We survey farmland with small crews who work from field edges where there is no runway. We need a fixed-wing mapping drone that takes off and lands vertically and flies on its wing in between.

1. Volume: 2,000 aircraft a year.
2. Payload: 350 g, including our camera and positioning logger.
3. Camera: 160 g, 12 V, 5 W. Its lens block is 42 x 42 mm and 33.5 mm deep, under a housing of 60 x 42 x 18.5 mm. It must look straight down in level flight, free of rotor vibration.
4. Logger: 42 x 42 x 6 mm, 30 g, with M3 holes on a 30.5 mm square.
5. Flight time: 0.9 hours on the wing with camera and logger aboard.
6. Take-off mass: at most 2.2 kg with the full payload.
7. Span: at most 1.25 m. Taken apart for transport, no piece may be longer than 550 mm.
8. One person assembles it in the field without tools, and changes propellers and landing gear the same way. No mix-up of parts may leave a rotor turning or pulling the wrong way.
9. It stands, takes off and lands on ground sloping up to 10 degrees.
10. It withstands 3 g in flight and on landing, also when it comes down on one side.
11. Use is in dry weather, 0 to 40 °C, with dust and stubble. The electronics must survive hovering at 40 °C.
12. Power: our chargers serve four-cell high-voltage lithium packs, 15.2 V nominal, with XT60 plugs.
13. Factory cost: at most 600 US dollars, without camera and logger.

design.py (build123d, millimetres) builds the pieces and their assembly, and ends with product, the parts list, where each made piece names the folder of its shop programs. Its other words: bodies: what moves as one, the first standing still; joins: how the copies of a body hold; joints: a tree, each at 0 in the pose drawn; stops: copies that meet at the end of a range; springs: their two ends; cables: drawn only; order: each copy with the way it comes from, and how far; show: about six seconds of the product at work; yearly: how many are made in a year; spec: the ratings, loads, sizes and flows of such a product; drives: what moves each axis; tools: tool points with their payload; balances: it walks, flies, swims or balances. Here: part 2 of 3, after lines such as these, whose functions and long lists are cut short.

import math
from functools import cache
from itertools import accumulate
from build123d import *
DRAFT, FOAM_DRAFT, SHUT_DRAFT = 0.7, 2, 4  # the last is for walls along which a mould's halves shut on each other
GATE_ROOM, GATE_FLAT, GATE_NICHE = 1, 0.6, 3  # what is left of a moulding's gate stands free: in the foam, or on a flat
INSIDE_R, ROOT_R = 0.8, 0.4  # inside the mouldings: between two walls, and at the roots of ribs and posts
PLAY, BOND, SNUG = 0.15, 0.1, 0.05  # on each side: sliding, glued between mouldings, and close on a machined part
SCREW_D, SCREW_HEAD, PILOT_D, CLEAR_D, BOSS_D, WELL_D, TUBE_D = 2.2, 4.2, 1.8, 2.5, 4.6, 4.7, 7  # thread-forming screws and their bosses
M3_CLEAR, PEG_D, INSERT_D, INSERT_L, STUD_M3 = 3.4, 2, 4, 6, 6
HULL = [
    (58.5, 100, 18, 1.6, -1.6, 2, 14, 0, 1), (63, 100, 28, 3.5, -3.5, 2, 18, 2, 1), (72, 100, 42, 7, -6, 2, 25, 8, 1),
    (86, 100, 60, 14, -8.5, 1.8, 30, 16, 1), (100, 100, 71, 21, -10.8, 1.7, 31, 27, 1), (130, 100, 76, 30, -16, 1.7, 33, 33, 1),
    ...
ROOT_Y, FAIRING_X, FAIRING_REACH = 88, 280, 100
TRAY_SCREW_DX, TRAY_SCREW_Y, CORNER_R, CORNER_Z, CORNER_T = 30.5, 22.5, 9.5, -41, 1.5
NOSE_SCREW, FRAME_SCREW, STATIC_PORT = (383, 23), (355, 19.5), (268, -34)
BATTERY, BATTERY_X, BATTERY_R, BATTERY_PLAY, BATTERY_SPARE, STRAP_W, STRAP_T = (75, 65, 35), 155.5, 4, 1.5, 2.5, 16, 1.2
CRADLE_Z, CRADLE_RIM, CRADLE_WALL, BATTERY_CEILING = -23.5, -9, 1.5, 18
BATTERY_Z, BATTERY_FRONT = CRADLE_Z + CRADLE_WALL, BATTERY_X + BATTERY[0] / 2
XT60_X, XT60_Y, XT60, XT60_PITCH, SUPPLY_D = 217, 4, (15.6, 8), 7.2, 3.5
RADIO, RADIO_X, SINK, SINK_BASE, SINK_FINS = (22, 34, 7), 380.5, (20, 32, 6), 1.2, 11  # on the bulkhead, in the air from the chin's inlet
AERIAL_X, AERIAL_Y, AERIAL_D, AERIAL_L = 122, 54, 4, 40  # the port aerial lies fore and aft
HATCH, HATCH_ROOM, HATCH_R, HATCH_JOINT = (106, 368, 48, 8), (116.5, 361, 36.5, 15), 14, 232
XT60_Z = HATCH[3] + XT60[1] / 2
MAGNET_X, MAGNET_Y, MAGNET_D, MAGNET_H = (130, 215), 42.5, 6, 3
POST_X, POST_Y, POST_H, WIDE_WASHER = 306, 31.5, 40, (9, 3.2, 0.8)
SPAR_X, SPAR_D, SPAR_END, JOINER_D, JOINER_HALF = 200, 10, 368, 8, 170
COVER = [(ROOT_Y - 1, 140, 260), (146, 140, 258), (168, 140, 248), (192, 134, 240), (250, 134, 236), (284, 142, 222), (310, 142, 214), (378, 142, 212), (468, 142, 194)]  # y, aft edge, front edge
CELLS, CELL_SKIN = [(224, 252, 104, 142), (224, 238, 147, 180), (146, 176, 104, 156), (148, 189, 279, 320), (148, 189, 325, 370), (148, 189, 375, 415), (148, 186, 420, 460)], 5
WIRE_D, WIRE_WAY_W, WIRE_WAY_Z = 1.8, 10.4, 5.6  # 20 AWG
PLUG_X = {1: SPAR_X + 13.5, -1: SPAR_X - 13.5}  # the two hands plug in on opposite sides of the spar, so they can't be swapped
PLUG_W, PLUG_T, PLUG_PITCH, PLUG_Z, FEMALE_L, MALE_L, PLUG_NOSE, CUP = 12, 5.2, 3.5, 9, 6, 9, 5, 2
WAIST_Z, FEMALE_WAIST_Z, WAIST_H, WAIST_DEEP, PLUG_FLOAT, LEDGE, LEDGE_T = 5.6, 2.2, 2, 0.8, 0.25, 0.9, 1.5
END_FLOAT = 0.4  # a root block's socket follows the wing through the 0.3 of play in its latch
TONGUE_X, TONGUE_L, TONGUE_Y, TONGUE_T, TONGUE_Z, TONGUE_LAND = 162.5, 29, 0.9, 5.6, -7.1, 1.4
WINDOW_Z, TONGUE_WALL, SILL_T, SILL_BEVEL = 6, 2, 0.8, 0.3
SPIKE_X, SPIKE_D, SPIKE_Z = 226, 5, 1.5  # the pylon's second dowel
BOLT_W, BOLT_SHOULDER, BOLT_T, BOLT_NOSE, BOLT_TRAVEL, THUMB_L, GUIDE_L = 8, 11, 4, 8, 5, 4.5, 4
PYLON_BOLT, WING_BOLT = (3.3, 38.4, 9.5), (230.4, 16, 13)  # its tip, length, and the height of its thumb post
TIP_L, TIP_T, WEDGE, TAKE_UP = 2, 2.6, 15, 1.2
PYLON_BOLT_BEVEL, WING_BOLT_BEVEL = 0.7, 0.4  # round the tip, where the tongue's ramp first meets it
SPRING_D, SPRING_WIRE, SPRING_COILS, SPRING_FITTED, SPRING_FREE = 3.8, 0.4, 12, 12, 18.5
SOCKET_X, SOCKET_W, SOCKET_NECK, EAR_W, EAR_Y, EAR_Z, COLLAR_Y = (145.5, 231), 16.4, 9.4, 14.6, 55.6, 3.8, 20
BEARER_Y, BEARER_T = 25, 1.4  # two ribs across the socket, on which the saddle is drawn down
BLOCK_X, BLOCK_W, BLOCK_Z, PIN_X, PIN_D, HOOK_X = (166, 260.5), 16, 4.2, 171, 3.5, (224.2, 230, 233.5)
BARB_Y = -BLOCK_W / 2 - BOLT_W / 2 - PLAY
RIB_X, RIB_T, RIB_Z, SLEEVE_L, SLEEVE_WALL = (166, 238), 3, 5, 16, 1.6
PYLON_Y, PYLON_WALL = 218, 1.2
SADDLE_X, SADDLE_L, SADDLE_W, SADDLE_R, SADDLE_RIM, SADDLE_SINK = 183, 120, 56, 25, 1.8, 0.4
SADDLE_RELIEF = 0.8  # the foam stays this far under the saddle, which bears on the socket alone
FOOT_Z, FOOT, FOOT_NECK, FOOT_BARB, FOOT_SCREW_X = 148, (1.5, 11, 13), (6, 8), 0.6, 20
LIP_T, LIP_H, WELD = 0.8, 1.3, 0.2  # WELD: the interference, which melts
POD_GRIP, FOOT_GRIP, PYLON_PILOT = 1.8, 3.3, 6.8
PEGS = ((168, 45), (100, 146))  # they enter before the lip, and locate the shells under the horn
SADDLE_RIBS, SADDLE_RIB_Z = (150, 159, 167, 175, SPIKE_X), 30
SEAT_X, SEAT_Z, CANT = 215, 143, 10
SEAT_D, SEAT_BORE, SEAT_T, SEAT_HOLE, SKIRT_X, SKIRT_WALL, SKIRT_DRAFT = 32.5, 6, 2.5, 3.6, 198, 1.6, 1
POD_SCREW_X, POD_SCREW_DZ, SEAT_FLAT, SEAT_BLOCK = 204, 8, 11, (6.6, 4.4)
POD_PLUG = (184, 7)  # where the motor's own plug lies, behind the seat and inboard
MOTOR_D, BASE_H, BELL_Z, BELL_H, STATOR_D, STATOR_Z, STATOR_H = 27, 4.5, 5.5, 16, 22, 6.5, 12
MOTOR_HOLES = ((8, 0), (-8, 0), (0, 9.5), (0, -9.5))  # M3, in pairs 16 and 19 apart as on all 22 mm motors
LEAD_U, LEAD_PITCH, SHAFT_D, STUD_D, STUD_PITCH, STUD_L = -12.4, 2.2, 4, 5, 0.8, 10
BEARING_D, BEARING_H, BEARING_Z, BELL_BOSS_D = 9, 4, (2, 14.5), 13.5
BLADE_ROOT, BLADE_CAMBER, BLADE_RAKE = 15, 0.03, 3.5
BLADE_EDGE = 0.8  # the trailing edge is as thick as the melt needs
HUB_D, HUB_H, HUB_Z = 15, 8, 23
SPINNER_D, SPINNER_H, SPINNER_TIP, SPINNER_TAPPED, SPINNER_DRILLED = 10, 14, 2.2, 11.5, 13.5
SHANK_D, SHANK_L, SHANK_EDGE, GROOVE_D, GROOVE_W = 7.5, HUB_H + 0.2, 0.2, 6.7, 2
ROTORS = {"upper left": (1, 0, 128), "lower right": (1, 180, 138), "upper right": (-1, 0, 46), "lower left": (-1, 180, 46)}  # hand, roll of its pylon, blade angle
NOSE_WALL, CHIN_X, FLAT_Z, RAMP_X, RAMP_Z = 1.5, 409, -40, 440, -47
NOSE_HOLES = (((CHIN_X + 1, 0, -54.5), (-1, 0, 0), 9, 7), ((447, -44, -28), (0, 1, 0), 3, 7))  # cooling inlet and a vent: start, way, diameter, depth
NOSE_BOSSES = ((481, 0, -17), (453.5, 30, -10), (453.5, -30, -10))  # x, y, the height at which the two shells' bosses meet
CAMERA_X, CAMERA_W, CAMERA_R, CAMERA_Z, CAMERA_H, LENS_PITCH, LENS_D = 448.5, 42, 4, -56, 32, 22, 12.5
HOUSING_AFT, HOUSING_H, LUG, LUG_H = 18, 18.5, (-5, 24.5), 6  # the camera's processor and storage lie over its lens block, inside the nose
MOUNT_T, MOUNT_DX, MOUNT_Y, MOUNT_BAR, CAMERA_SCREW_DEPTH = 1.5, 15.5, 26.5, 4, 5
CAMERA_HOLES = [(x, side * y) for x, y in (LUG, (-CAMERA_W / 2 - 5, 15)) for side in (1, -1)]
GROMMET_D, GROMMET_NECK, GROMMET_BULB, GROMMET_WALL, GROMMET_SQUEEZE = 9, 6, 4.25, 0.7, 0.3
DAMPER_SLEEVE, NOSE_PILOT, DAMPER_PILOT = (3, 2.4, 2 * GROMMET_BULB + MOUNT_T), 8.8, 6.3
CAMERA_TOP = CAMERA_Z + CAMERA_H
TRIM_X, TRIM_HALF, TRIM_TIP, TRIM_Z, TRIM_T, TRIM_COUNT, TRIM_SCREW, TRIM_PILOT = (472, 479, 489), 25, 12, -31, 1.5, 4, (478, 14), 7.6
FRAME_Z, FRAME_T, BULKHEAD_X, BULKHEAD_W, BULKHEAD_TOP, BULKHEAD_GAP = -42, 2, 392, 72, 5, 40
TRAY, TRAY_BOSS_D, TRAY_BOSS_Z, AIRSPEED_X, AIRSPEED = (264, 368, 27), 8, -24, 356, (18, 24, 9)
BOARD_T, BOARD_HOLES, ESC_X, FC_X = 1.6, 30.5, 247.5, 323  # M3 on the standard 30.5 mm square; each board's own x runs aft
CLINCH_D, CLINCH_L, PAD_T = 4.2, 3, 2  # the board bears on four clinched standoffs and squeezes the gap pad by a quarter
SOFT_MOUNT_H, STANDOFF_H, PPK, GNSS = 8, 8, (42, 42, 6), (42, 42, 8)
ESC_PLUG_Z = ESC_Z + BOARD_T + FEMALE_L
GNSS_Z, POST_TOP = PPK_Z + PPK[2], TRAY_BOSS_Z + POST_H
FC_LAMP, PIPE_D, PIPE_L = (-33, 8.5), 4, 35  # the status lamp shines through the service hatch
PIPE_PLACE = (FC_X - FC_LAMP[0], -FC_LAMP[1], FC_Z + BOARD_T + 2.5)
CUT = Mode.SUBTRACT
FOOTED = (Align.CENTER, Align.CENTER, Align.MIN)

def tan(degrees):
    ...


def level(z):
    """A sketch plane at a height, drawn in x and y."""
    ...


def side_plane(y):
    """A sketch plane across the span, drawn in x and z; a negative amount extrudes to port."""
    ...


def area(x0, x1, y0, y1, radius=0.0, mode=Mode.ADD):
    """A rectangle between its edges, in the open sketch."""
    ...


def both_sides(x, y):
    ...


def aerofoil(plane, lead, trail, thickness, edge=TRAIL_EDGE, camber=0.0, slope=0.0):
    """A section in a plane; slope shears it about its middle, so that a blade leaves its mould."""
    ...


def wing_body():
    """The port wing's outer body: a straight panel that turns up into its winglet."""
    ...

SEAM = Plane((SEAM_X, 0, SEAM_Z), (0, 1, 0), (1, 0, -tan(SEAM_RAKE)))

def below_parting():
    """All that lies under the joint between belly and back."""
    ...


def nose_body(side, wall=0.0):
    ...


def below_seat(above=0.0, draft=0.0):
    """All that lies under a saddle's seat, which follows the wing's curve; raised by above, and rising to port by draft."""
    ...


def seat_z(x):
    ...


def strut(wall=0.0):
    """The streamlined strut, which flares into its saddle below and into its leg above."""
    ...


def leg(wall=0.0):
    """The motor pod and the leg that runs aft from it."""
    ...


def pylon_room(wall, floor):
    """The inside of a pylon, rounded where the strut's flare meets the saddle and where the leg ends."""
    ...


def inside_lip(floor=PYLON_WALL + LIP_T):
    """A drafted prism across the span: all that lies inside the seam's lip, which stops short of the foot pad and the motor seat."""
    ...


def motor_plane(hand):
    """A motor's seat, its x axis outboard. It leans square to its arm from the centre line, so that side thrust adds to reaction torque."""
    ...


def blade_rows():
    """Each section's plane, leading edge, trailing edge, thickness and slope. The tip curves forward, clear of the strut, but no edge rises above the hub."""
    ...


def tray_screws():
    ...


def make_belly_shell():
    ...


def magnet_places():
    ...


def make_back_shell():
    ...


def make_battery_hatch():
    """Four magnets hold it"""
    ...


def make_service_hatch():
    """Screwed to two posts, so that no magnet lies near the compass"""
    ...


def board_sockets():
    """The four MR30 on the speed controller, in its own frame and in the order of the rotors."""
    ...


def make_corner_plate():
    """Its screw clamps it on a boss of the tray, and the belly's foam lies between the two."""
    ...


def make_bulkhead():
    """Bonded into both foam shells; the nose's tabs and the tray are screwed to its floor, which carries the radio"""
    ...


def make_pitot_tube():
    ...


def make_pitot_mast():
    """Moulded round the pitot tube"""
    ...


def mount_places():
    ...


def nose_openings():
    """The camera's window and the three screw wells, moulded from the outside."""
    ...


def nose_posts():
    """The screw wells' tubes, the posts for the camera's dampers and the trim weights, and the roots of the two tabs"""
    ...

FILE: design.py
@cache
def nose_lower_moulding():
    with BuildPart() as above:
        with Locations((450, 0, 0)):
            Box(180, 160, 150)
        add(below_parting(), mode=CUT)
    with BuildPart() as room:
        add(nose_body(-1, NOSE_WALL))
        chin = room.edges().filter_by_position(Axis.Z, -70, FLAT_Z + 2 * NOSE_WALL).filter_by_position(Axis.X, CHIN_X - 5, HULL[-1][0])
        fillet(chin - chin.filter_by_position(Axis.X, RAMP_X - 1, RAMP_X + 1), INSIDE_R)
        add(above.part)
        add(nose_posts(), mode=CUT)
        fillet(room.edges(Select.NEW), ROOT_R)
    with BuildPart() as shell:
        add(nose_body(-1))
        split(bisect_by=SEAM, keep=Keep.TOP)
        add(room.part, mode=CUT)
        with BuildSketch(level(FRAME_Z)):
            for x, y in both_sides(*NOSE_SCREW):
                area(x - 4, BULKHEAD_X + 8.2, y - 4, y + 4, 1)
            with Locations(*both_sides(*NOSE_SCREW)):
                Circle(CLEAR_D / 2, mode=CUT)
        extrude(amount=-FRAME_T)
        with BuildSketch(level(CAMERA_TOP - GROMMET_BULB)):
            with Locations(*mount_places()):
                Circle(PILOT_D / 2)
        extrude(amount=-DAMPER_PILOT, taper=0.55, mode=CUT)
        with BuildSketch(level(TRIM_Z)):
            with Locations(*both_sides(*TRIM_SCREW)):
                Circle(PILOT_D / 2)
        extrude(amount=-TRIM_PILOT, taper=0.55, mode=CUT)
        add(nose_openings(), mode=CUT)
    return shell.part


def make_nose_lower():
    with BuildPart() as shell:
        add(nose_lower_moulding())
        for start, way, d, depth in NOSE_HOLES:
            with BuildSketch(Plane(start, z_dir=way)):
                Circle(d / 2)
            extrude(amount=depth, mode=CUT)
    return shell.part


def make_nose_upper():
    with BuildPart() as room:
        add(nose_body(1, NOSE_WALL))
        for x, y, z in NOSE_BOSSES:
            with BuildSketch(level(z)):
                with Locations((x, y)):
                    Circle(BOSS_D / 2)
            extrude(amount=30, taper=-DRAFT, mode=CUT)
    with BuildPart() as shell:
        add(nose_body(1))
        split(bisect_by=SEAM, keep=Keep.TOP)
        add(below_parting(), mode=CUT)
        add(room.part, mode=CUT)
        for x, y, z in NOSE_BOSSES:
            with BuildSketch(level(z)):
                with Locations((x, y)):
                    Circle(PILOT_D / 2)
            extrude(amount=NOSE_PILOT, taper=0.55, mode=CUT)
    return shell.part


def trim_weight_outline():
    aft, shoulder, tip = TRIM_X
    with BuildSketch() as weight:
        port = [(aft, TRIM_HALF), (shoulder, TRIM_HALF), (tip, TRIM_TIP)]
        Polygon(*[(x, -y) for x, y in port], *port[::-1], align=None)
        fillet(weight.vertices(), 2)
        with Locations(NOSE_BOSSES[0][:2]):
            Circle(TUBE_D / 2 + 0.5, mode=CUT)
        with Locations(*both_sides(*TRIM_SCREW)):
            Circle(CLEAR_D / 2, mode=CUT)
    return weight.sketch


def make_trim_weight():
    """Stainless, so that it leaves the compass alone"""
    with BuildPart() as weight:
        extrude(trim_weight_outline(), amount=TRIM_T)
    return weight.part


def camera_mount_outline():
    half = CAMERA_W / 2 + PLAY
    with BuildSketch() as mount:
        area(CAMERA_HOLES[-1][0] - MOUNT_BAR, MOUNT_DX, -half - MOUNT_BAR, half + MOUNT_BAR, 2)
        with GridLocations(2 * MOUNT_DX, 2 * MOUNT_Y, 2, 2):
            Circle(GROMMET_D / 2 + 0.5)
        for side in (1, -1):
            area(-MOUNT_DX, LUG[0] + 3.5, side * half, side * (LUG[1] + 3.5), 1)
        area(-half, CAMERA_W, -half, half, CAMERA_R, mode=CUT)
        with GridLocations(2 * MOUNT_DX, 2 * MOUNT_Y, 2, 2):
            Circle(GROMMET_NECK / 2, mode=CUT)
        with Locations(*CAMERA_HOLES):
            Circle(1.2, mode=CUT)
    return mount.sketch


def make_camera_mount():
    """A fork round the lens block, on four silicone dampers; the camera's housing is screwed down on it"""
    with BuildPart() as mount:
        extrude(camera_mount_outline(), amount=MOUNT_T)
    return mount.part


def lens_places():
    return [(0, 0), *((way * LENS_PITCH / 2, side * LENS_PITCH / 2) for way in (1, -1) for side in (1, -1))]


def make_camera():
    """Lens block and housing: 104 cm3 for its 160 g."""
    seat = CAMERA_H + MOUNT_T
    with BuildPart() as camera:
        with BuildSketch():
            RectangleRounded(CAMERA_W, CAMERA_W, CAMERA_R)
        extrude(amount=seat)
        fillet(camera.faces().sort_by(Axis.Z)[0].edges(), 1.2)
        with BuildSketch(level(seat)):
            area(-CAMERA_W / 2 - HOUSING_AFT, CAMERA_W / 2, -CAMERA_W / 2, CAMERA_W / 2, CAMERA_R)
        extrude(amount=HOUSING_H)
        fillet(camera.faces().sort_by(Axis.Z)[-1].edges(), 3)
        with BuildSketch(level(seat)):
            with Locations((LUG[0], 0)):
                SlotCenterToCenter(2 * LUG[1], 6, rotation=90)
        extrude(amount=LUG_H)
        with Locations(*lens_places()):
            Cylinder(LENS_D / 2, 1.5, align=FOOTED, mode=CUT)
        with Locations(*[(x, y, seat) for x, y in CAMERA_HOLES]):
            Cylinder(1, CAMERA_SCREW_DEPTH, align=FOOTED, mode=CUT)
    return camera.part


def make_lens():
    with BuildPart() as lens:
        Cylinder(LENS_D / 2 - SNUG, 1.3, align=FOOTED)
        chamfer(lens.edges().sort_by(Axis.Z)[0], 0.4)
    return lens.part


def make_damper():
    """Two hollow bulbs about z = 0, drawn free. The neck floats round the sleeve, which stops it in a hard landing."""
    neck, bore, seat, top = GROMMET_NECK / 2, DAMPER_SLEEVE[0] / 2, MOUNT_T / 2, DAMPER_SLEEVE[2] / 2 + GROMMET_SQUEEZE
    middle = (seat + top) / 2
    with BuildPart() as damper:
        with BuildSketch(Plane.XZ):
            with BuildLine():
                Polyline((neck - GROMMET_WALL, seat + GROMMET_WALL), (neck - GROMMET_WALL, 0), (neck, 0), (neck, seat), (neck + 0.5, seat))
                ThreePointArc((neck + 0.5, seat), (GROMMET_D / 2, middle), (neck, top))
                Polyline((neck, top), (bore, top), (bore, top - 1), (neck - GROMMET_WALL, top - 1))
                ThreePointArc((neck - GROMMET_WALL, top - 1), (GROMMET_D / 2 - GROMMET_WALL, middle), (neck - GROMMET_WALL, seat + GROMMET_WALL))
            make_face()
            mirror(about=Plane.XZ)
        revolve(axis=Axis.Z)
    return damper.part


# ================================================================ Wing
@cache
def wing_pockets(way):
    """The cells, and room for root rib, spar, wires and socket, above (1) or below (-1) the chord plane"""
    with BuildPart() as room:
        with BuildSketch(level(-way)):
            for cell in CELLS:
                area(*cell, 4)
        extrude(amount=way * 12, taper=FOAM_DRAFT)
        add(Pos(0, 0, -way * CELL_SKIN) * wing_body(), mode=Mode.INTERSECT)
        with BuildSketch(level(-way)):
            area(RIB_X[0] - PLAY, RIB_X[1] + GATE_ROOM, ROOT_Y - 2, ROOT_Y + RIB_T + BOND)
            area(PLUG_X[-1] - PLUG_W / 2 - 2, PLUG_X[1] + PLUG_W / 2 + 2, ROOT_Y, ROOT_Y + MALE_L + 3)
            area(SPAR_X - 10, SPAR_X + 10, ROOT_Y, ROOT_Y + SLEEVE_L + 1)
        extrude(amount=way * (RIB_Z + 1))
        with BuildSketch(level(-way)):
            for x in PLUG_X.values():
                area(x - WIRE_WAY_W / 2, x + WIRE_WAY_W / 2, ROOT_Y + 1, PYLON_Y)
            area(SPAR_X - 10, SPAR_X + 10, PYLON_Y - COLLAR_Y - 1, PYLON_Y)
            area(TONGUE_X, SPAR_X, PYLON_Y - SOCKET_W / 2 - PLAY, PYLON_Y)
        extrude(amount=way * (WIRE_WAY_Z + 1))
        with BuildSketch(level(-way)):
            area(TONGUE_X - EAR_W / 2 - PLAY, TONGUE_X + EAR_W / 2 + PLAY, PYLON_Y - EAR_Y - PLAY, PYLON_Y + EAR_Y + PLAY)
        extrude(amount=way * (EAR_Z + 1))
        for y0, y1, radius in ((ROOT_Y - 3, ROOT_Y + SLEEVE_L + 0.5, SLEEVE_WALL + PLAY), (ROOT_Y, SPAR_END + 1, BOND),
                               (PYLON_Y - COLLAR_Y - 0.5, PYLON_Y + COLLAR_Y + 0.5, SLEEVE_WALL + PLAY)):
            with BuildSketch(side_plane(y1)):
                with Locations((SPAR_X, 0)):
                    Circle(SPAR_D / 2 + radius)
            extrude(amount=y1 - y0)
    return room.part


def socket_plan(gap=0.0, aft=0.0):
    with BuildSketch() as plan:
        area(SOCKET_X[0] - aft, PLUG_X[-1] - PLUG_W / 2 + gap, -SOCKET_W / 2 - gap, SOCKET_W / 2 + gap, 1)
        area(TONGUE_X, SOCKET_X[1] + gap, -SOCKET_NECK / 2 - gap, SOCKET_NECK / 2 + gap, 1)
    return plan.sketch


def saddle_recess():
    """The recess under the upper saddle, and the window through which the socket stands."""
    with BuildPart() as room:
        with BuildSketch():
            with Locations((SADDLE_X, 0)):
                RectangleRounded(SADDLE_L + 4 * PLAY, SADDLE_W + 4 * PLAY, SADDLE_R + 2 * PLAY)
        extrude(amount=20)
        add(below_seat(-SADDLE_RELIEF), mode=CUT)
        extrude(Pos(0, 0, -1) * socket_plan(PLAY, GATE_ROOM), amount=18)
        with BuildSketch(level(-1)):
            area(TONGUE_X - EAR_W / 2 - 2 * PLAY, TONGUE_X + EAR_W / 2 + 2 * PLAY, -BEARER_Y - 0.5, BEARER_Y + 0.5, 0.5)
        extrude(amount=18)
    return Pos(0, PYLON_Y, 0) * room.part


def cover_room(gap=0.0):
    with BuildPart() as room:
        with BuildSketch():
            Polygon(*[(x - gap, y - gap * (y > ROOT_Y)) for y, _, x in COVER], *[(x + gap, y - gap * (y > ROOT_Y)) for y, x, _ in COVER[::-1]], align=None)
        extrude(amount=20, taper=-FOAM_DRAFT)
    return room.part


@cache
def port_wing():
    with BuildPart() as wing:
        add(wing_body())
        add(cover_room(), mode=CUT)
        add(wing_pockets(-1), mode=CUT)
        add(saddle_recess(), mode=CUT)
        add(saddle_recess().mirror(Plane.XY), mode=CUT)
    return wing.part


def finger_wells():
    with BuildPart() as room:
        with BuildSketch(level(EAR_Z - 1)):
            for side in (1, -1):
                area(TONGUE_X - 7, TONGUE_X + 7, PYLON_Y + side * (SADDLE_W / 2 - 3), PYLON_Y + side * (EAR_Y - 5), 2)
        extrude(amount=15, taper=-FOAM_DRAFT)
    return room.part


@cache
def port_cover():
    """Closes the spar and wire channels, flush with the upper side"""
    with BuildPart() as cover:
        add(wing_body())
        add(cover_room(PLAY), mode=Mode.INTERSECT)
        add(wing_pockets(1), mode=CUT)
        add(saddle_recess(), mode=CUT)
        add(finger_wells(), mode=CUT)
    return cover.part


def handed(shape, hand):
    """The piece as drawn, or its mirror image."""
    with BuildPart() as piece:
        add(shape)
        if hand < 0:
            mirror(about=Plane.XZ, mode=Mode.REPLACE)
    return piece.part


def make_wing_left():
    return handed(port_wing(), 1)


def make_wing_right():
    return handed(port_wing(), -1)


def make_wing_cover_left():
    return handed(port_cover(), 1)


def make_wing_cover_right():
    return handed(port_cover(), -1)


def latch_way(bolt, take_up=0.0):
    """The half channel of a bolt and its spring, along x from the bolt's tip."""
    _, length, _ = bolt
    with BuildPart() as room:
        with BuildSketch(level(-1)):
            area(BOLT_NOSE - take_up, length + BOLT_TRAVEL, -BOLT_SHOULDER / 2 - PLAY, BOLT_SHOULDER / 2 + PLAY)
            area(length, length + SPRING_FITTED, -SPRING_D / 2 - 0.25, SPRING_D / 2 + 0.25)
        extrude(amount=1 + BOLT_T / 2 + PLAY)
        fillet(room.edges().filter_by(Axis.X).group_by(Axis.Z)[-1], INSIDE_R)
        with BuildSketch(level(-1)):
            area(-take_up, BOLT_NOSE, -BOLT_W / 2 - PLAY, BOLT_W / 2 + PLAY)
        extrude(amount=1 + BOLT_T / 2 + PLAY)
        with BuildSketch():
            area(length - THUMB_L - PLAY - take_up, length + BOLT_TRAVEL + PLAY, -BOLT_W / 2 - PLAY, BOLT_W / 2 + PLAY)
        extrude(amount=BLOCK_Z + 0.5)
    return room.part


def make_bolt(bolt, bevel, wedge=0.0):
    """A sprung bolt along x from its tip; its shoulder and its heel are its stops"""
    _, length, height = bolt
    with BuildPart() as latch:
        with BuildSketch(level(-BOLT_T / 2)):
            area(BOLT_NOSE, length, -BOLT_SHOULDER / 2, BOLT_SHOULDER / 2)
        extrude(amount=BOLT_T)
        fillet(latch.edges().filter_by(Axis.X), INSIDE_R)
        with BuildSketch(level(-BOLT_T / 2)):
            area(0, BOLT_NOSE, -BOLT_W / 2, BOLT_W / 2)
        extrude(amount=BOLT_T)
        if wedge:  # on both faces, so that it serves the upper and the lower pylon
            with BuildSketch(Plane.XZ):
                Polygon((0, TIP_T / 2), (TIP_L, TIP_T / 2), (TIP_L + (BOLT_T - TIP_T) / 2 / tan(wedge), BOLT_T / 2), (0, BOLT_T / 2), align=None)
                mirror(about=Plane.XZ)
            extrude(amount=BOLT_W, both=True, mode=CUT)
        chamfer(latch.faces().sort_by(Axis.X)[0].edges(), bevel)
        with BuildSketch(level(BOLT_T / 2)):
            area(length - THUMB_L + 0.6, length, -BOLT_W / 2, BOLT_W / 2, 1)
        extrude(amount=height - BOLT_T / 2, taper=DRAFT)
        with BuildSketch(level(-BOLT_T / 2)):  # cored from below
            area(BOLT_NOSE + 1, length - 1.5, 2 - BOLT_W / 2, BOLT_W / 2 - 2, 1)
        extrude(amount=BOLT_T - 1.5, taper=DRAFT, mode=CUT)
        with BuildSketch(Plane.YZ.offset(length)):  # guides the spring
            Circle(SPRING_D / 2 - SPRING_WIRE - PLAY)
        extrude(amount=GUIDE_L, taper=3)
    return latch.part


def make_pylon_bolt():
    return make_bolt(PYLON_BOLT, PYLON_BOLT_BEVEL, WEDGE)


def make_wing_bolt():
    return make_bolt(WING_BOLT, WING_BOLT_BEVEL)


def make_latch_spring():
    with BuildPart() as spring:
        with BuildSketch():
            Circle(SPRING_D / 2)
            Circle(SPRING_D / 2 - SPRING_WIRE, mode=CUT)
        extrude(amount=SPRING_FITTED)
    return spring.part


def pegged(places):
    """Pegs at these places and holes opposite them: two like halves locate each other."""
    with Locations(*[(x, y, -1.5) for x, y in places]):
        Cylinder(PEG_D / 2, 1.5, align=FOOTED)
    with Locations(*[(x, -y) for x, y in places]):
        Cylinder(PEG_D / 2 + BOND, 2, align=FOOTED, mode=CUT)


def socket_channels():
    """What is open to the joint in a socket half: spar seat, wire ways and latch ways."""
    with BuildPart() as room:
        with BuildSketch(Plane.XZ):
            with Locations((SPAR_X, 0)):
                Circle(SPAR_D / 2 + BOND)
        extrude(amount=2 * EAR_Y, both=True)
        with BuildSketch(level(-1)):
            for x in PLUG_X.values():
                area(x - WIRE_WAY_W / 2, x + WIRE_WAY_W / 2, -SOCKET_W, SOCKET_W)
        extrude(amount=1 + WIRE_WAY_Z, taper=SHUT_DRAFT)
        for side in (1, -1):
            add(Pos(TONGUE_X, side * PYLON_BOLT[0], 0) * Rot(0, 0, side * 90) * latch_way(PYLON_BOLT, TAKE_UP))
    return room.part


def between_bearers():
    """The troughs over a socket's two ears, which leave a bearer on each of their edges."""
    inside = EAR_W / 2 - BEARER_T - 0.2
    with BuildPart() as room:
        with BuildSketch(level(EAR_Z)):
            area(TONGUE_X - inside, TONGUE_X + inside, SOCKET_W / 2, EAR_Y, 2 * INSIDE_R)
        extrude(amount=10, taper=-DRAFT)
        fillet(room.faces().sort_by(Axis.Z)[0].edges(), INSIDE_R)
        mirror(about=Plane.XZ)
    return room.part


def make_socket_half():
    """Two of these close round the spar and take the upper and the lower pylon"""
    with BuildPart() as half:
        with BuildSketch() as plan:
            add(socket_plan())
            area(TONGUE_X - EAR_W / 2, TONGUE_X + EAR_W / 2, -BEARER_Y, BEARER_Y)
            fillet(plan.vertices().filter_by(lambda v: abs(v.X - TONGUE_X) < EAR_W / 2 + 1 and abs(v.Y) < BEARER_Y - 1), ROOT_R)
        extrude(amount=12, taper=DRAFT)
        add(between_bearers(), mode=CUT)
        add(below_seat(0, DRAFT) + below_seat(0, -DRAFT), mode=Mode.INTERSECT)  # the saddle's underside, with its draft
        with BuildSketch():
            area(TONGUE_X - EAR_W / 2, TONGUE_X + EAR_W / 2, -EAR_Y, EAR_Y, 1.5)
        extrude(amount=EAR_Z, taper=DRAFT)
        with BuildSketch(side_plane(COLLAR_Y)):
            with Locations((SPAR_X, 0)):
                Circle(SPAR_D / 2 + SLEEVE_WALL)
            area(SPAR_X - 10, SPAR_X + 10, -10, 0, mode=CUT)
        extrude(amount=2 * COLLAR_Y)
        fillet(half.edges(Select.NEW).filter_by(lambda edge: edge.center().Z > 1), ROOT_R)
        add(socket_channels(), mode=CUT)
        with BuildSketch():  # a slot for each tongue, and the spikes' hole
            for side in (1, -1):
                area(TONGUE_X - TONGUE_L / 2 - PLAY, TONGUE_X + TONGUE_L / 2 + PLAY, side * (TONGUE_Y - PLAY), side * (TONGUE_Y + TONGUE_T + PLAY))
            with Locations((SPIKE_X, 0)):
                Circle(SPIKE_D / 2)
        extrude(amount=12, taper=-0.5, mode=CUT)
        with BuildSketch(level(PLUG_Z - FEMALE_L)):
            for x in PLUG_X.values():
                area(x - PLUG_W / 2 - BOND, x + PLUG_W / 2 + BOND, -PLUG_T / 2 - BOND, PLUG_T / 2 + BOND, INSIDE_R)
        extrude(amount=9, taper=-0.5, mode=CUT)
        pegged([(TONGUE_X + way * 4.7, EAR_Y - 4) for way in (1, -1)])
    return half.part


def block_channels():
    """What is open to the joint in a root block half: seats of joiner, pin and plugs, the hook's slot and the latch way."""
    with BuildPart() as room:
        with BuildSketch(Plane.XZ):
            with Locations((SPAR_X, 0)):
                Circle(JOINER_D / 2 + SNUG)
            with Locations((PIN_X, 0)):
                Circle(PIN_D / 2 + PLAY)
        extrude(amount=2 * BLOCK_W, both=True)
        with BuildSketch(Plane.XZ):
            area(HOOK_X[0] - PLAY, HOOK_X[2] + 0.5, -1, BOLT_T / 2 + PLAY)
        extrude(amount=BLOCK_W / 2 + 1, both=True)
        with BuildSketch(level(-1)):  # alike from both faces: a ledge behind each socket, and two ribs in its waist
            half, back, waist = PLUG_W / 2 + PLUG_FLOAT, BLOCK_W / 2 - FEMALE_L - SNUG, BLOCK_W / 2 - FEMALE_WAIST_Z
            for x in PLUG_X.values():
                area(x - half, x + half, -BLOCK_W / 2 - 1, BLOCK_W / 2 + 1)
                for way in (1, -1):
                    area(x + way * (half - LEDGE), x + way * half, -back, back, mode=CUT)
                    for side in (1, -1):
                        area(x + way * (half - WAIST_DEEP), x + way * half, side * (waist - WAIST_H + END_FLOAT), side * (waist - BOND), mode=CUT)
        extrude(amount=1 + PLUG_T / 2 + PLUG_FLOAT)
        add(Pos(WING_BOLT[0], 0, 0) * latch_way(WING_BOLT))
    return room.part


def make_root_block_half():
    """Two of these make the fuselage's root rib"""
    with BuildPart() as half:
        with BuildSketch(Plane.XZ):
            area(BLOCK_X[0] - 1, BLOCK_X[1] + 1, -1, BLOCK_Z)
            with Locations((SPAR_X, 0)):
                Circle(JOINER_D / 2 + SLEEVE_WALL)
        extrude(amount=BLOCK_W, both=True)
        with BuildSketch():
            area(*BLOCK_X, -BLOCK_W / 2, BLOCK_W / 2)
        extrude(amount=2 * BLOCK_Z, taper=DRAFT, mode=Mode.INTERSECT)
        add(block_channels(), mode=CUT)
        pegged([(PIN_X + 5.6, 4.5), (BLOCK_X[1] - 4.5, 5)])
    return half.part


def rib_plug_seats():
    """The two plugs go in from the root face, on to the ledges that take the push of mating."""
    with BuildPart() as room:
        with BuildSketch(side_plane(MALE_L)):
            with Locations(*[(x, 0) for x in PLUG_X.values()]):
                Rectangle(PLUG_W + 2 * BOND, PLUG_T + 2 * BOND)
        extrude(amount=MALE_L + 1, taper=-0.5)
    return room.part


def make_wing_rib():
    """The wing's root rib, y = 0 on the root face: spar sleeve, plug housings, locating pin and hook"""
    (back, stem, barb), flare = HOOK_X, 0.2 - BARB_Y * tan(SHUT_DRAFT)
    with BuildPart() as rib:
        with BuildSketch(side_plane(0)):
            area(*RIB_X, -RIB_Z, RIB_Z, 2)
            area(stem - flare, barb + flare, -BOLT_T / 2 - flare, BOLT_T / 2 + flare, mode=CUT)  # the barb is moulded through this window
            area(back, stem, -BOLT_T / 2, BOLT_T / 2)
        extrude(amount=-RIB_T)
        with BuildSketch(side_plane(0)):
            with Locations((SPAR_X, 0)):
                Circle(SPAR_D / 2 + SLEEVE_WALL)
        extrude(amount=-SLEEVE_L, taper=0.5)
        with BuildSketch(side_plane(RIB_T)):
            for x in PLUG_X.values():
                area(x - PLUG_W / 2 - 1.5, x + PLUG_W / 2 + 1.5, -PLUG_T / 2 - 1.5, PLUG_T / 2 + 1.5, 1)
        extrude(amount=RIB_T - MALE_L - LEDGE_T, taper=DRAFT)
        add(rib_plug_seats(), mode=CUT)
        with BuildSketch(side_plane(MALE_L)):  # the wires leave between the ledges
            with Locations(*[(x, 0) for x in PLUG_X.values()]):
                Rectangle(PLUG_W - 2 * LEDGE, PLUG_T - 2 * LEDGE)
        extrude(amount=-LEDGE_T, mode=CUT)
        with BuildSketch(side_plane(0)):
            with Locations((SPAR_X, 0)):
                Circle(JOINER_D / 2 + PLAY)
        extrude(amount=-SLEEVE_L, taper=-0.5, mode=CUT)
        with BuildSketch(side_plane(RIB_T)):
            with Locations((SPAR_X, 0)):
                Circle(SPAR_D / 2 + BOND)
        extrude(amount=-SLEEVE_L, taper=-0.5, mode=CUT)
        with BuildSketch(side_plane(0)):
            with Locations((PIN_X, 0)):
                Circle(PIN_D / 2)
        extrude(amount=9, taper=DRAFT)
        extrude(rib.faces().filter_by(Plane.XZ).sort_by(Axis.Y)[0], amount=1.5, taper=25)
        with BuildSketch(side_plane(0)):
            area(back, stem, -BOLT_T / 2, BOLT_T / 2)
        extrude(amount=-BARB_Y, taper=0.5)
        with BuildSketch(level(-BOLT_T / 2 + 0.15)):  # the barb, with its lead-in
            Polygon((back + 0.15, BARB_Y), (back + 1, BARB_Y - 6.5), (stem - 1.5, BARB_Y - 6.5), (barb, BARB_Y - 1), (barb, BARB_Y), align=None)
        extrude(amount=BOLT_T - 0.3)
    return rib.part


def make_tube(outer, bore, length):
    with BuildPart() as tube:
        with BuildSketch():
            Circle(outer / 2)
            Circle(bore / 2, mode=CUT)
        extrude(amount=length)
        chamfer(tube.edges().filter_by(GeomType.CIRCLE).filter_by(lambda e: e.radius > outer / 2 - 0.01), 0.4)
    return tube.part


def make_spar():
    return make_tube(SPAR_D, JOINER_D, SPAR_END - ROOT_Y - RIB_T)


def make_joiner():
    return make_tube(JOINER_D - 2 * SNUG, JOINER_D - 2, 2 * JOINER_HALF)


def make_phase_socket(tail=2.2):
    """MR30, female, with solder cups or with pins for a board: the mating face is z = 0."""
    with BuildPart() as plug:
        with BuildSketch():
            RectangleRounded(PLUG_W, PLUG_T, 0.8)
        extrude(amount=-FEMALE_L)
        with BuildSketch(level(-FEMALE_WAIST_Z)):
            with GridLocations(PLUG_W, 0, 2, 1):
                Rectangle(2 * WAIST_DEEP, PLUG_T)
        extrude(amount=-WAIST_H, mode=CUT)
        with BuildSketch():
            SlotOverall(PLUG_W - 1.6, PLUG_T - 1.6)
            with GridLocations(PLUG_PITCH, 0, 3, 1):
                Circle(0.95, mode=CUT)
        extrude(amount=PLUG_NOSE)
        chamfer(plug.faces().sort_by(Axis.Z)[-1].outer_wire().edges(), 0.5)
        with BuildSketch(level(-FEMALE_L)):
            with GridLocations(PLUG_PITCH, 0, 3, 1):
                Circle(tail / 2)
        extrude(amount=-CUP)
    return plug.part


def make_phase_plug(tail=1.9):
    """MR30, male, with solder cups or with pins for a board: the mating face is z = 0."""
    with BuildPart() as plug:
        with BuildSketch():
            RectangleRounded(PLUG_W, PLUG_T, 0.8)
        extrude(amount=MALE_L)
        with BuildSketch(level(WAIST_Z)):
            with GridLocations(PLUG_W, 0, 2, 1):
                Rectangle(2 * WAIST_DEEP, PLUG_T)
        extrude(amount=WAIST_H, mode=CUT)
        with BuildSketch():
            SlotOverall(PLUG_W - 1.4, PLUG_T - 1.4)
        extrude(amount=PLUG_NOSE + 0.2, mode=CUT)
        with BuildSketch(level(1)):
            with GridLocations(PLUG_PITCH, 0, 3, 1):
                Circle(0.95)
        extrude(amount=MALE_L - 1)
        with BuildSketch(level(MALE_L)):
            with GridLocations(PLUG_PITCH, 0, 3, 1):
                Circle(tail / 2)
        extrude(amount=CUP)
    return plug.part


# ================================================================ Pylon
@cache
def pylon_body():
    """A pylon's outer body, with the saddle's rim drafted for its port half."""
    with BuildPart() as body:
        with BuildSketch():
            with Locations((SADDLE_X, 0)):
                RectangleRounded(SADDLE_L, SADDLE_W, SADDLE_R)
        extrude(amount=20)
        add(below_seat(SADDLE_RIM, -DRAFT), mode=Mode.INTERSECT)
        add(strut())
        add(below_seat(0, DRAFT), mode=CUT)
        add(leg())
    return body.part


def pod_screws():
    return [(POD_SCREW_X, SEAT_Z + way * POD_SCREW_DZ) for way in (1, -1)]


def pylon_screws(outer):
    """In a port half: each screw's place, the y of the face on which its boss ends, and the wall under its head."""
    return [*((x, z, SEAT_FLAT, POD_GRIP) for x, z in pod_screws() if not outer), (FOOT_SCREW_X, FOOT_Z, 0, FOOT_GRIP)]


def pylon_wells():
    """The inner shell's three screw wells, moulded from the outside."""
    with BuildPart() as room:
        for x, z, y, grip in pylon_screws(False):
            with BuildSketch(side_plane(y + grip)):
                with Locations((x, z)):
                    Circle(WELL_D / 2 - 0.1)
            extrude(amount=-30, taper=-0.5)
            with BuildSketch(side_plane(y)):
                with Locations((x, z)):
                    Circle(CLEAR_D / 2)
            extrude(amount=-grip)
    return room.part


def pylon_notches(hand):
    """Half seats for the phase plug and for the foot pad's neck."""
    with BuildPart() as room:
        with BuildSketch(side_plane(-LIP_H - 1)):
            half, waist = PLUG_W / 2 + PLUG_FLOAT, PLUG_Z + WAIST_Z
            area(PLUG_X[hand] - half, PLUG_X[hand] + half, PLUG_Z - 2, PLUG_Z + MALE_L + PLUG_FLOAT)
            for way in (1, -1):
                area(PLUG_X[hand] + way * (half - WAIST_DEEP), PLUG_X[hand] + way * half, waist + BOND, waist + WAIST_H - BOND, mode=CUT)
        extrude(amount=-LIP_H - 1 - PLUG_T / 2 - PLUG_FLOAT)
        with BuildSketch(side_plane(-1)):
            area(-1, FOOT[0] + PYLON_WALL + 0.5, FOOT_Z - FOOT_NECK[1] / 2, FOOT_Z + FOOT_NECK[1] / 2)
        extrude(amount=-1 - FOOT_NECK[0] / 2)
    return room.part


def seam_band(y0, y1):
    """What lies outside the lip's inner face, between two planes along the seam."""
    with BuildPart() as band:
        with BuildSketch(side_plane(y0)):
            area(-10, 260, -10, 180)
        extrude(amount=y0 - y1)
        add(inside_lip(), mode=CUT)
    return band.part


def pylon_ribs(hand, outer):
    """The saddle's ribs, the plug's cheeks and the posts of pegs and screws"""
    with BuildPart() as ribs:
        with BuildSketch(side_plane(0)):
            with Locations(*PEGS):
                Circle(PEG_D / 2 + 1)
            for x in SADDLE_RIBS:
                area(x - 0.5, x + 0.5, 0, SADDLE_RIB_Z)
            for way in (1, -1):
                area(PLUG_X[hand] + way * (PLUG_W / 2 - 0.7), PLUG_X[hand] + way * (PLUG_W / 2 + 1.2), 0, PLUG_Z + WAIST_Z + WAIST_H + 1)
            with Locations((FOOT_SCREW_X, FOOT_Z)):
                Circle((BOSS_D if outer else TUBE_D) / 2)
        extrude(amount=-26, taper=-0.5)
        if not outer:
            with BuildSketch(side_plane(SEAT_FLAT)):
                with Locations(*pod_screws()):
                    Circle(TUBE_D / 2)
            extrude(amount=-26, taper=-0.5)
    return ribs.part

def pylon_shell(hand, outer):
    """One shell of a pylon. The port one carries the lip and the tongue, so upper and lower tongue pass each other in the socket."""
    port, lip_way = (hand > 0) == outer, LIP_H + 2 * PLAY
    ribs = pylon_ribs(hand, outer)
    with BuildPart() as room:  # less its bosses and ribs
        add(pylon_room(PYLON_WALL, PYLON_WALL + LIP_T * port))
        split(bisect_by=side_plane(0), keep=Keep.BOTTOM)
        add(ribs if port else ribs - seam_band(-1, lip_way), mode=CUT)  # the lip passes under the other shell's ribs
        fillet(room.edges(Select.NEW).filter_by(lambda edge: edge.center().Y > lip_way + PLAY), ROOT_R)
        if not outer:
            add(seat_rails(), mode=CUT)
        if port:
            add(inside_lip(floor=0), mode=Mode.INTERSECT)
            creases = room.edges(Select.NEW).filter_by(lambda edge: edge.length > SEAT_D and edge.center().Y > PLAY)
            fillet(creases.sort_by(Axis.Z)[-2:] + creases.sort_by(Axis.X)[-1:], PYLON_WALL / 2)  # along the leg and the strut's nose
        with BuildSketch(Plane.YZ.offset(-10)):
            area(-40, 0, -10, 180)
        extrude(amount=270)
    with BuildPart() as shell:
        add(pylon_body())
        add(room.part, mode=CUT)
        if port:
            add(seam_band(-LIP_H, 0) & pylon_room(PYLON_WALL - WELD, PYLON_WALL - WELD))
        add(spike())
        with BuildSketch(motor_plane(1 if outer else -1)):  # the pod's mouth
            Rectangle(2 * SEAT_D, 2 * SEAT_D)
        extrude(amount=20, mode=CUT)
        add(pylon_notches(hand), mode=CUT)
        with BuildSketch(side_plane(0)):
            with Locations(*PEGS):
                Circle(PEG_D / 2 + BOND * outer)
        extrude(amount=-4 if outer else 2.5, mode=CUT if outer else Mode.ADD)
        if outer:
            for x, z, y, _ in pylon_screws(outer):
                with BuildSketch(side_plane(y)):
                    with Locations((x, z)):
                        Circle(PILOT_D / 2)
                extrude(amount=-PYLON_PILOT, taper=0.55, mode=CUT)
        else:
            add(pylon_wells(), mode=CUT)
        if port:
            add(tongue())
    return handed(shell.part, 1 if port else -1)


def seat_rails():
    """In the inner shell, through its two screw bosses: the seat's flat is clamped on them, and its disc stops on their ends"""
    with BuildPart() as rails:
        with BuildSketch(side_plane(SEAT_FLAT)):
            for _, z in pod_screws():
                area(SKIRT_X - 1, SEAT_X + 5, z - PYLON_WALL / 2, z + PYLON_WALL / 2)
        extrude(amount=-10, taper=-DRAFT)
        split(bisect_by=motor_plane(-1).offset(-SEAT_T), keep=Keep.BOTTOM)
    return rails.part


@cache
def spike():
    """The port half of the dowel under the saddle's front, with its lead-in"""
    with BuildPart() as dowel:
        with Locations((SPIKE_X, 0, SPIKE_Z)):
            Cylinder(SPIKE_D / 2 - BOND, seat_z(SPIKE_X) + PYLON_WALL / 2 - SPIKE_Z, align=FOOTED)
        chamfer(dowel.edges().sort_by(Axis.Z)[0], 1)
        split(bisect_by=side_plane(0), keep=Keep.BOTTOM)
    return dowel.part


def tongue():
    """The bolt rides up its ramp and drops into its window, over the sill; the wedge bears on the sill's bevel"""
    face, window = TONGUE_Y + TONGUE_T, BOLT_W / 2 + 2 * PLAY
    edge = -TIP_T / 2 - (face - PYLON_BOLT[0] - TIP_L) * tan(WEDGE)
    sill = edge + SILL_BEVEL * tan(WEDGE)
    with BuildPart() as plate:
        with BuildSketch(side_plane(TONGUE_Y)) as outline:
            area(TONGUE_X - TONGUE_L / 2, TONGUE_X + TONGUE_L / 2, TONGUE_Z, 12)
            chamfer(outline.vertices().group_by(Axis.Y)[0], 6)
        extrude(amount=-TONGUE_T, taper=DRAFT)
        add(below_seat(PYLON_WALL / 2, DRAFT), mode=Mode.INTERSECT)
        with BuildSketch(Plane.YZ.offset(TONGUE_X)):
            Polygon((0, sill), (face - SILL_BEVEL, sill), (face, edge), (face, WINDOW_Z + 0.1), (0, WINDOW_Z), align=None)
        extrude(amount=window, both=True, mode=CUT)
        with BuildSketch(Plane.YZ.offset(TONGUE_X)):
            Polygon((TONGUE_Y + TONGUE_LAND, TONGUE_Z), (face, TONGUE_Z), (face, edge - SILL_T), align=None)
        extrude(amount=TONGUE_L, both=True, mode=CUT)
        with BuildSketch(side_plane(face)):  # cored on both sides of the window
            for way in (1, -1):
                area(TONGUE_X + way * (window + TONGUE_WALL), TONGUE_X + way * (TONGUE_L / 2 - TONGUE_WALL), sill + 0.5, WINDOW_Z - 0.5, 1)
        extrude(amount=TONGUE_T - TONGUE_WALL, taper=DRAFT, mode=CUT)
    return plate.part


def make_pylon_a_outer():
    return pylon_shell(1, True)


def make_pylon_a_inner():
    return pylon_shell(1, False)


def make_pylon_b_outer():
    return pylon_shell(-1, True)


def make_pylon_b_inner():
    return pylon_shell(-1, False)


def make_foot_pad():
    """Along x from the sole; its barb snaps into the leg's end, and pulls out when it is worn."""
    sole, wide, high = FOOT
    with BuildPart() as pad:
        with BuildSketch(Plane.YZ):
            RectangleRounded(wide, high, 4)
        extrude(amount=sole)
        chamfer(pad.faces().sort_by(Axis.X)[0].edges(), 0.5)
        with BuildSketch(Plane.YZ.offset(sole)):
            Rectangle(*FOOT_NECK)
        extrude(amount=PYLON_WALL)
        with BuildSketch(Plane.YZ.offset(sole + PYLON_WALL)):
            RectangleRounded(*(size + 2 * FOOT_BARB for size in FOOT_NECK), 1.5)
        extrude(amount=sole, taper=30)
    return pad.part


@cache
def motor_seat():
    """A cup for hand +1 that slides into the pod; two screws clamp its flat to the inner shell"""
    top, front = motor_plane(1), Plane.YZ.offset(SEAT_X + 4)
    depth, inside, (block_l, block_w) = front.origin.X - SKIRT_X, SEAT_D / 2 - SKIRT_WALL - 0.3, SEAT_BLOCK
    with BuildPart() as room:
        with BuildSketch(front):
            with Locations((0, SEAT_Z)):
                Circle(inside)
            area(inside - GATE_FLAT, SEAT_D, SEAT_Z - SEAT_D, SEAT_Z + SEAT_D, mode=CUT)
            for _, z in pod_screws():
                area(-SEAT_D, block_l - SEAT_FLAT, z - block_w / 2, z + block_w / 2, 1, mode=CUT)
        extrude(amount=-depth, taper=-SKIRT_DRAFT)
        with BuildSketch(front):
            area(-SEAT_D, -SEAT_FLAT, SEAT_Z - SEAT_D, SEAT_Z + SEAT_D)
        extrude(amount=-depth)
        split(bisect_by=top.offset(-SEAT_T), keep=Keep.BOTTOM)
    with BuildPart() as seat:
        with BuildSketch(front):
            with Locations((0, SEAT_Z)):
                Circle(SEAT_D / 2)
            area(SEAT_D / 2 - GATE_FLAT, SEAT_D, SEAT_Z - SEAT_D, SEAT_Z + SEAT_D, mode=CUT)
        extrude(amount=-depth, taper=SKIRT_DRAFT)
        split(bisect_by=top, keep=Keep.BOTTOM)
        add(room.part, mode=CUT)
        in_disc = lambda u, v: tuple(top.from_local_coords((u, v, -SEAT_T / 2)))[1:]
        with BuildSketch(front):
            with Locations(in_disc(0, 0)):
                Circle(SEAT_BORE / 2)
            with Locations(*[in_disc(u, v) for u, v in MOTOR_HOLES]):
                Circle(SEAT_HOLE / 2)
            area(-SEAT_D, LEAD_U + 1.2, SEAT_Z - LEAD_PITCH - 1.6, SEAT_Z + LEAD_PITCH + 1.6, 1)  # the leads pass here
        extrude(amount=-depth, mode=CUT)
        with BuildSketch(side_plane(-SEAT_FLAT)):
            with Locations(*pod_screws()):
                Circle(PILOT_D / 2)
        extrude(amount=-block_l - 1, mode=CUT)
    return seat.part


def make_motor_seat():
    return handed(motor_seat(), 1)


def make_motor_seat_mirrored():
    return handed(motor_seat(), -1)


# ================================================================ Rotor
def make_motor_stator():
    """Base, bearing tube with its two 4 x 9 x 4 bearings, and twelve wound teeth."""
    with BuildPart() as stator:
        Cylinder(MOTOR_D / 2, BASE_H, align=FOOTED)
        chamfer(stator.edges().sort_by(Axis.Z)[0], 0.8)
        Cylinder(BEARING_D / 2 + 1, STATOR_Z + STATOR_H, align=FOOTED)
        with BuildSketch(level(STATOR_Z)):
            Circle(STATOR_D / 2)
            Circle(STATOR_D / 2 - 0.8, mode=CUT)
            with PolarLocations(STATOR_D / 2, 12, start_angle=15):
                Rectangle(3, 1.2, mode=CUT)
            with PolarLocations(STATOR_D / 2 - 3.1, 12):
                Rectangle(5.2, 2.5)
        extrude(amount=STATOR_H)
        Cylinder(BEARING_D / 2 - 0.5, 60, mode=CUT)
        for z in BEARING_Z:
            with Locations((0, 0, z)):
                Cylinder(BEARING_D / 2, BEARING_H, align=FOOTED)
        Cylinder(SHAFT_D / 2 + 0.02, 60, mode=CUT)
        with Locations(*MOTOR_HOLES):
            Cylinder(1.5, BASE_H, align=FOOTED, mode=CUT)
        with PolarLocations(MOTOR_D / 2, 4, start_angle=45):  # cooling windows
            Box(6, 6, BASE_H / 2, align=FOOTED, mode=CUT)
    return stator.part


def make_motor_bell():
    """The bell with its fourteen magnets and vent holes, the shaft with its circlip, and the propeller's stud."""
    top = BELL_Z + BELL_H
    with BuildPart() as bell:
        with BuildSketch(Plane.XZ):
            outer, ring = MOTOR_D / 2, MOTOR_D / 2 - 0.8
            Polygon((0, 0.5), (SHAFT_D / 2, 0.5), (SHAFT_D / 2, 1.4), (3.4, 1.4), (3.4, BEARING_Z[0] - SNUG), (SHAFT_D / 2, BEARING_Z[0] - SNUG),
                    (SHAFT_D / 2, STATOR_Z + STATOR_H + SNUG), (3, STATOR_Z + STATOR_H + SNUG), (3, top - 1.5), (ring - 1.5, top - 1.5), (ring, top - 2.7),
                    (ring, BELL_Z), (outer, BELL_Z), (outer, top - 2), (outer - 2, top), (BELL_BOSS_D / 2, top + 0.5), (BELL_BOSS_D / 2 - 0.5, HUB_Z),
                    (STUD_D / 2, HUB_Z), (STUD_D / 2, HUB_Z + STUD_L - 0.5), (STUD_D / 2 - 0.5, HUB_Z + STUD_L), (0, HUB_Z + STUD_L), align=None)
        revolve(axis=Axis.Z)
        with BuildSketch(level(STATOR_Z)):
            with PolarLocations(STATOR_D / 2 + 1.1, 14):
                Rectangle(1.6, 4)
        extrude(amount=STATOR_H)
        with BuildSketch(level(top - 1.6)):
            with PolarLocations(10.5, 6):
                RectangleRounded(6.4, 6, 1.5)
        extrude(amount=3, mode=CUT)
    return bell.part


def propeller(hand):
    """Hand +1 turns anticlockwise as seen from ahead."""
    with BuildPart() as prop:
        Cylinder(HUB_D / 2, HUB_H, rotation=(0, 0, 90), align=FOOTED)
        with PolarLocations(0, 2):
            add(Solid.make_loft([aerofoil(*row, BLADE_EDGE, BLADE_CAMBER, slope) for *row, slope in blade_rows()]))
        with Locations((0, 0, HUB_H)):
            add(spinner_body(), mode=CUT)
    return handed(prop.part, hand)


def make_propeller_ccw():
    return propeller(1)


def make_propeller_cw():
    return propeller(-1)


def spinner_arc():
    """The flank's ends and radius: it leaves the base upright and meets the round tip without a crease."""
    r, straight = SPINNER_D / 2, 2
    rise, fall = SPINNER_H - SPINNER_TIP - straight, r
    radius = (rise ** 2 + fall ** 2 - SPINNER_TIP ** 2) / (2 * (fall - SPINNER_TIP))
    reach = radius / (radius - SPINNER_TIP)
    return (r, straight), (r - radius + (radius - r) * reach, straight + rise * reach), radius


def spinner_body():
    start, end, radius = spinner_arc()
    shank, groove, low, high = SHANK_D / 2, GROOVE_D / 2, -(HUB_H + GROOVE_W) / 2, -(HUB_H - GROOVE_W) / 2
    with BuildPart() as body:
        with BuildSketch(Plane.XZ):
            with BuildLine():
                Polyline((0, SPINNER_H), (0, -SHANK_L), (shank - SHANK_EDGE, -SHANK_L), (shank, SHANK_EDGE - SHANK_L), (shank, low), (groove, low), (groove, high), (shank, high),
                         (shank, 0), (SPINNER_D / 2, 0), start)
                RadiusArc(start, end, -radius)
                RadiusArc(end, (0, SPINNER_H), -SPINNER_TIP)
            make_face()
        revolve(axis=Axis.Z)
    return body.part


def make_spinner():
    """The propeller's own nut, z = 0 on the hub: the blades' drag runs it tight on the motor's stud."""
    with BuildPart() as spinner:
        add(spinner_body())
        with Locations((0, 0, -SHANK_L)):
            Cylinder(STUD_D / 2, SPINNER_TAPPED, align=FOOTED, mode=CUT)
            Cylinder((STUD_D - STUD_PITCH) / 2, SPINNER_DRILLED, align=FOOTED, mode=CUT)
    return spinner.part


def make_spinner_left_hand():
    """For the clockwise rotors: the same cone, tapped left-hand, so that no propeller fits a wrong motor"""
    return make_spinner()


# ================================================================ Bought units and standard parts
def make_unit(size, radius=2, holes=()):
    """A closed electronic unit, standing on z = 0."""
    with BuildPart() as unit:
        with BuildSketch():
            RectangleRounded(*size[:2], radius)
        extrude(amount=size[2])
        fillet(unit.faces().sort_by(Axis.Z)[-1].edges(), radius / 2)
        for place in holes:
            with Locations(place):
                Cylinder(M3_CLEAR / 2, size[2], align=FOOTED, mode=CUT)
    return unit.part


def make_battery():
    """Four pouch cells in a shrunk sleeve, which rounds every edge."""
    with BuildPart() as pack:
        add(make_unit(BATTERY, BATTERY_R))
        fillet(pack.faces().sort_by(Axis.Z)[0].edges(), BATTERY_R / 2)
    return pack.part


def make_heat_sink():
    """Its fins run along x."""
    length, wide, high = SINK
    with BuildPart() as sink:
        Box(length, wide, SINK_BASE, align=FOOTED)
        with GridLocations(0, (wide - 0.8) / (SINK_FINS - 1), 1, SINK_FINS):
            Box(length, 0.8, high, align=FOOTED)
    return sink.part


def make_strap():
    with BuildPart() as strap:
        with BuildSketch(Plane.YZ):
            top = BATTERY_Z + BATTERY[2]
            area(-BATTERY[1] / 2 - STRAP_T, BATTERY[1] / 2 + STRAP_T, CRADLE_Z - STRAP_T, top + STRAP_T, STRAP_T)
            area(-BATTERY[1] / 2, BATTERY[1] / 2, CRADLE_Z, top, mode=CUT)
        extrude(amount=STRAP_W / 2, both=True)
    return strap.part


def make_xt60(male):
    """XT60, along z from its mating face; two corners are cut off, so it fits one way only."""
    def keyed(wide, thick):
        with BuildSketch(mode=Mode.PRIVATE) as outline:
            Rectangle(wide, thick)
            chamfer(outline.vertices().group_by(Axis.X)[0], thick / 3.5)
        return outline.sketch
    with BuildPart() as plug:
        extrude(keyed(*XT60), amount=16 if male else -8)
        shroud = 2 if male else 1.96  # the nose is a push fit in it
        extrude(keyed(XT60[0] - shroud, XT60[1] - shroud), amount=7.5, mode=CUT if male else Mode.ADD)
        with BuildSketch(level(16 if male else -8)):
            with GridLocations(XT60_PITCH, 0, 2, 1):
                Circle(2.1)
        extrude(amount=3 if male else -3)
    return plug.part


def make_standoff(height, tapped, soft=False):
    """M3, a stud below and a tapped hole above."""
    with BuildPart() as standoff:
        with BuildSketch():
            Circle(3.5) if soft else RegularPolygon(2.75, 6, major_radius=False)
        extrude(amount=height)
        with Locations((0, 0, height)):
            Cylinder(1.5, 2 * tapped, mode=CUT)
        with BuildSketch():
            Circle(1.5)
        extrude(amount=-STUD_M3)
    return standoff.part


def make_screw(d, length, head_d, head_h, pointed=False):
    with BuildPart() as screw:
        with BuildSketch(Plane.XZ):
            tip, taper = (0.2, 0.8 * d) if pointed else (0.38 * d, 0.12 * d)
            Polygon((0, -length), (tip, -length), (d / 2, taper - length), (d / 2, 0), (head_d / 2, 0), (head_d / 2, 0.45 * head_h),
                    (0.32 * head_d, head_h), (0, head_h), align=None)
        revolve(axis=Axis.Z)
        with BuildSketch(level(head_h)):
            Rectangle(0.5 * head_d, 0.12 * head_d)
            Rectangle(0.12 * head_d, 0.5 * head_d)
        extrude(amount=-0.55 * head_h, mode=CUT)
    return screw.part


def make_ring(outer, bore, height):
    with BuildPart() as ring:
        with BuildSketch():
            Circle(outer / 2)
            if bore:
                Circle(bore / 2, mode=CUT)
        extrude(amount=height)
    return ring.part


# ================================================================ Places
AIR = Plane((0, 0, 0), x_dir=(0, 0, 1), z_dir=(0, 1, 0)).location  # the aircraft's frame, standing on its feet
OVER, AFT = Rot(180, 0, 0), Rot(0, 0, 180)
SIDES = [AIR, AIR * OVER]  # port and starboard share the pieces that are symmetric about the chord plane
TO_PORT = Rot(-90, 0, 0)
HANDS = [hand for hand, _, _ in ROTORS.values()]
LANES = [-1 if roll else 1 for _, roll, _ in ROTORS.values()]
SPANS = [hand * lane for hand, lane in zip(HANDS, LANES)]  # +1: on the port wing
PYLONS = [AIR * Rot(roll, 0, 0) * Pos(0, hand * PYLON_Y, 0) for hand, roll, _ in ROTORS.values()]
SEATS = [pylon * motor_plane(hand).location for pylon, hand in zip(PYLONS, HANDS)]
BELLS = [seat * Rot(0, 0, angle) for seat, (_, _, angle) in zip(SEATS, ROTORS.values())]
PLUGS = [*(pylon * Pos(PLUG_X[hand], 0, PLUG_Z) for pylon, hand in zip(PYLONS, HANDS)),
         *(side * Pos(x, ROOT_Y, 0) * TO_PORT for side in SIDES for x in PLUG_X.values())]
ESC = AIR * Pos(ESC_X, 0, 0) * AFT
# In pod and board, hand -1 has plug and socket the other way round, in the same room, so that the wrong hand can't mate
TRADED = {1: Pos(), -1: Pos(0, 0, MALE_L - FEMALE_L) * OVER}
POD_PLUGS = [pylon * Plane((POD_PLUG[0], -hand * POD_PLUG[1], SEAT_Z), (0, 0, 1), (1, 0, 0)).location * TRADED[hand] for pylon, hand in zip(PYLONS, HANDS)]
ESC_PLUGS = [ESC * Pos(x, y, ESC_PLUG_Z) * TRADED[hand] for hand, (x, y) in zip(HANDS, board_sockets())]
BOLTS = [*(AIR * Pos(TONGUE_X, side * PYLON_Y + lane * PYLON_BOLT[0], 0) * Rot(0, 0, lane * 90) for side, lane in zip(SPANS, LANES)),
         *(AIR * Pos(WING_BOLT[0], side * (ROOT_Y - BLOCK_W / 2), 0) for side in (1, -1))]
SPRINGS = [bolt * Pos(size[1], 0, 0) * Rot(0, 90, 0) for bolt, size in zip(BOLTS, [PYLON_BOLT] * 4 + [WING_BOLT] * 2)]
POD_SCREWS = [pylon * Pos(x, -hand * (SEAT_FLAT + POD_GRIP), z) * Rot(90 * hand, 0, 0) for pylon, hand in zip(PYLONS, HANDS) for x, z in pod_screws()]
FOOT_SCREWS = [pylon * Pos(FOOT_SCREW_X, -hand * FOOT_GRIP, FOOT_Z) * Rot(90 * hand, 0, 0) for pylon, hand in zip(PYLONS, HANDS)]
DAMPER_TOP = CAMERA_TOP + MOUNT_T + GROMMET_BULB
XT60_PLACE = AIR * Pos(XT60_X, XT60_Y, XT60_Z) * AFT * TO_PORT
CORNERS = [AIR * Pos(x, y, CORNER_Z) * Rot(0, 0, 90 * k) for k, (x, y) in enumerate(tray_screws())]

if __name__ == "__main__":
    socket_half, block_half, wing_rib, spar = make_socket_half(), make_root_block_half(), make_wing_rib(), make_spar()
    pylon_bolt, wing_bolt, latch_spring = make_pylon_bolt(), make_wing_bolt(), make_latch_spring()
    phase_plug, phase_socket, foot_pad = make_phase_plug(), make_phase_socket(), make_foot_pad()
    board_socket, board_plug = make_phase_socket(tail=1.5), make_phase_plug(tail=1.5)
    a_outer, a_inner, b_outer, b_inner = make_pylon_a_outer(), make_pylon_a_inner(), make_pylon_b_outer(), make_pylon_b_inner()
    stator, bell, ccw, cw, spinner = make_motor_stator(), make_motor_bell(), make_propeller_ccw(), make_propeller_cw(), make_spinner()
    left_spinner, seat, mirrored_seat = make_spinner_left_hand(), make_motor_seat(), make_motor_seat_mirrored()
    screw, trim_screw, damper_screw = (make_screw(SCREW_D, length, SCREW_HEAD, 1.8, pointed=True) for length in (9.5, 13, 16))
    motor_screw, hatch_screw, board_screw, stack_screw = (make_screw(3, length, 5.6, 2.4) for length in (6, 8, 5, 20))
    camera_screw, insert, corner_plate = make_screw(2, 5, 4, 1.6), make_ring(INSERT_D, 3, -INSERT_L), make_corner_plate()
    washer, clinch = make_ring(6, 2.7, 0.5), make_ring(CLINCH_D, 3, CLINCH_L)
    magnet, aerial, wide_washer, sleeve = make_ring(MAGNET_D, 0, MAGNET_H), make_ring(AERIAL_D, 0, AERIAL_L), make_ring(*WIDE_WASHER), make_ring(*DAMPER_SLEEVE)
    lens, damper, trim_weight = make_lens(), make_damper(), make_trim_weight()
    soft_mount, standoff, post = make_standoff(SOFT_MOUNT_H, 5, soft=True), make_standoff(STANDOFF_H, 7), make_standoff(POST_H, 9)
    assembly = Compound(children=[
        AIR * make_belly_shell(),  # Belly shell-1
        AIR * make_back_shell(),  # Back shell-1
        AIR * make_battery_hatch(),  # Battery hatch-1
        AIR * make_service_hatch(),  # Service hatch-1
        AIR * Pos(*PIPE_PLACE) * make_ring(PIPE_D, 0, PIPE_L),  # Light pipe-1
        *[AIR * Pos(x, y, TRAY_BOSS_Z) * post for x, y in both_sides(POST_X, POST_Y)],  # Hatch post
        *[AIR * Pos(x, y, POST_TOP) * wide_washer for x, y in both_sides(POST_X, POST_Y)],  # Hatch washer
        *[AIR * Pos(x, y, POST_TOP + WIDE_WASHER[2]) * hatch_screw for x, y in both_sides(POST_X, POST_Y)],  # Hatch screw
        *[AIR * Pos(x, y, z) * magnet for z in (HATCH[3] - MAGNET_H, HATCH[3]) for x, y in magnet_places()],  # Magnet
        AIR * make_pitot_mast(),  # Pitot mast-1
        AIR * make_pitot_tube(),  # Pitot tube-1
        AIR * make_bulkhead(),  # Bulkhead-1
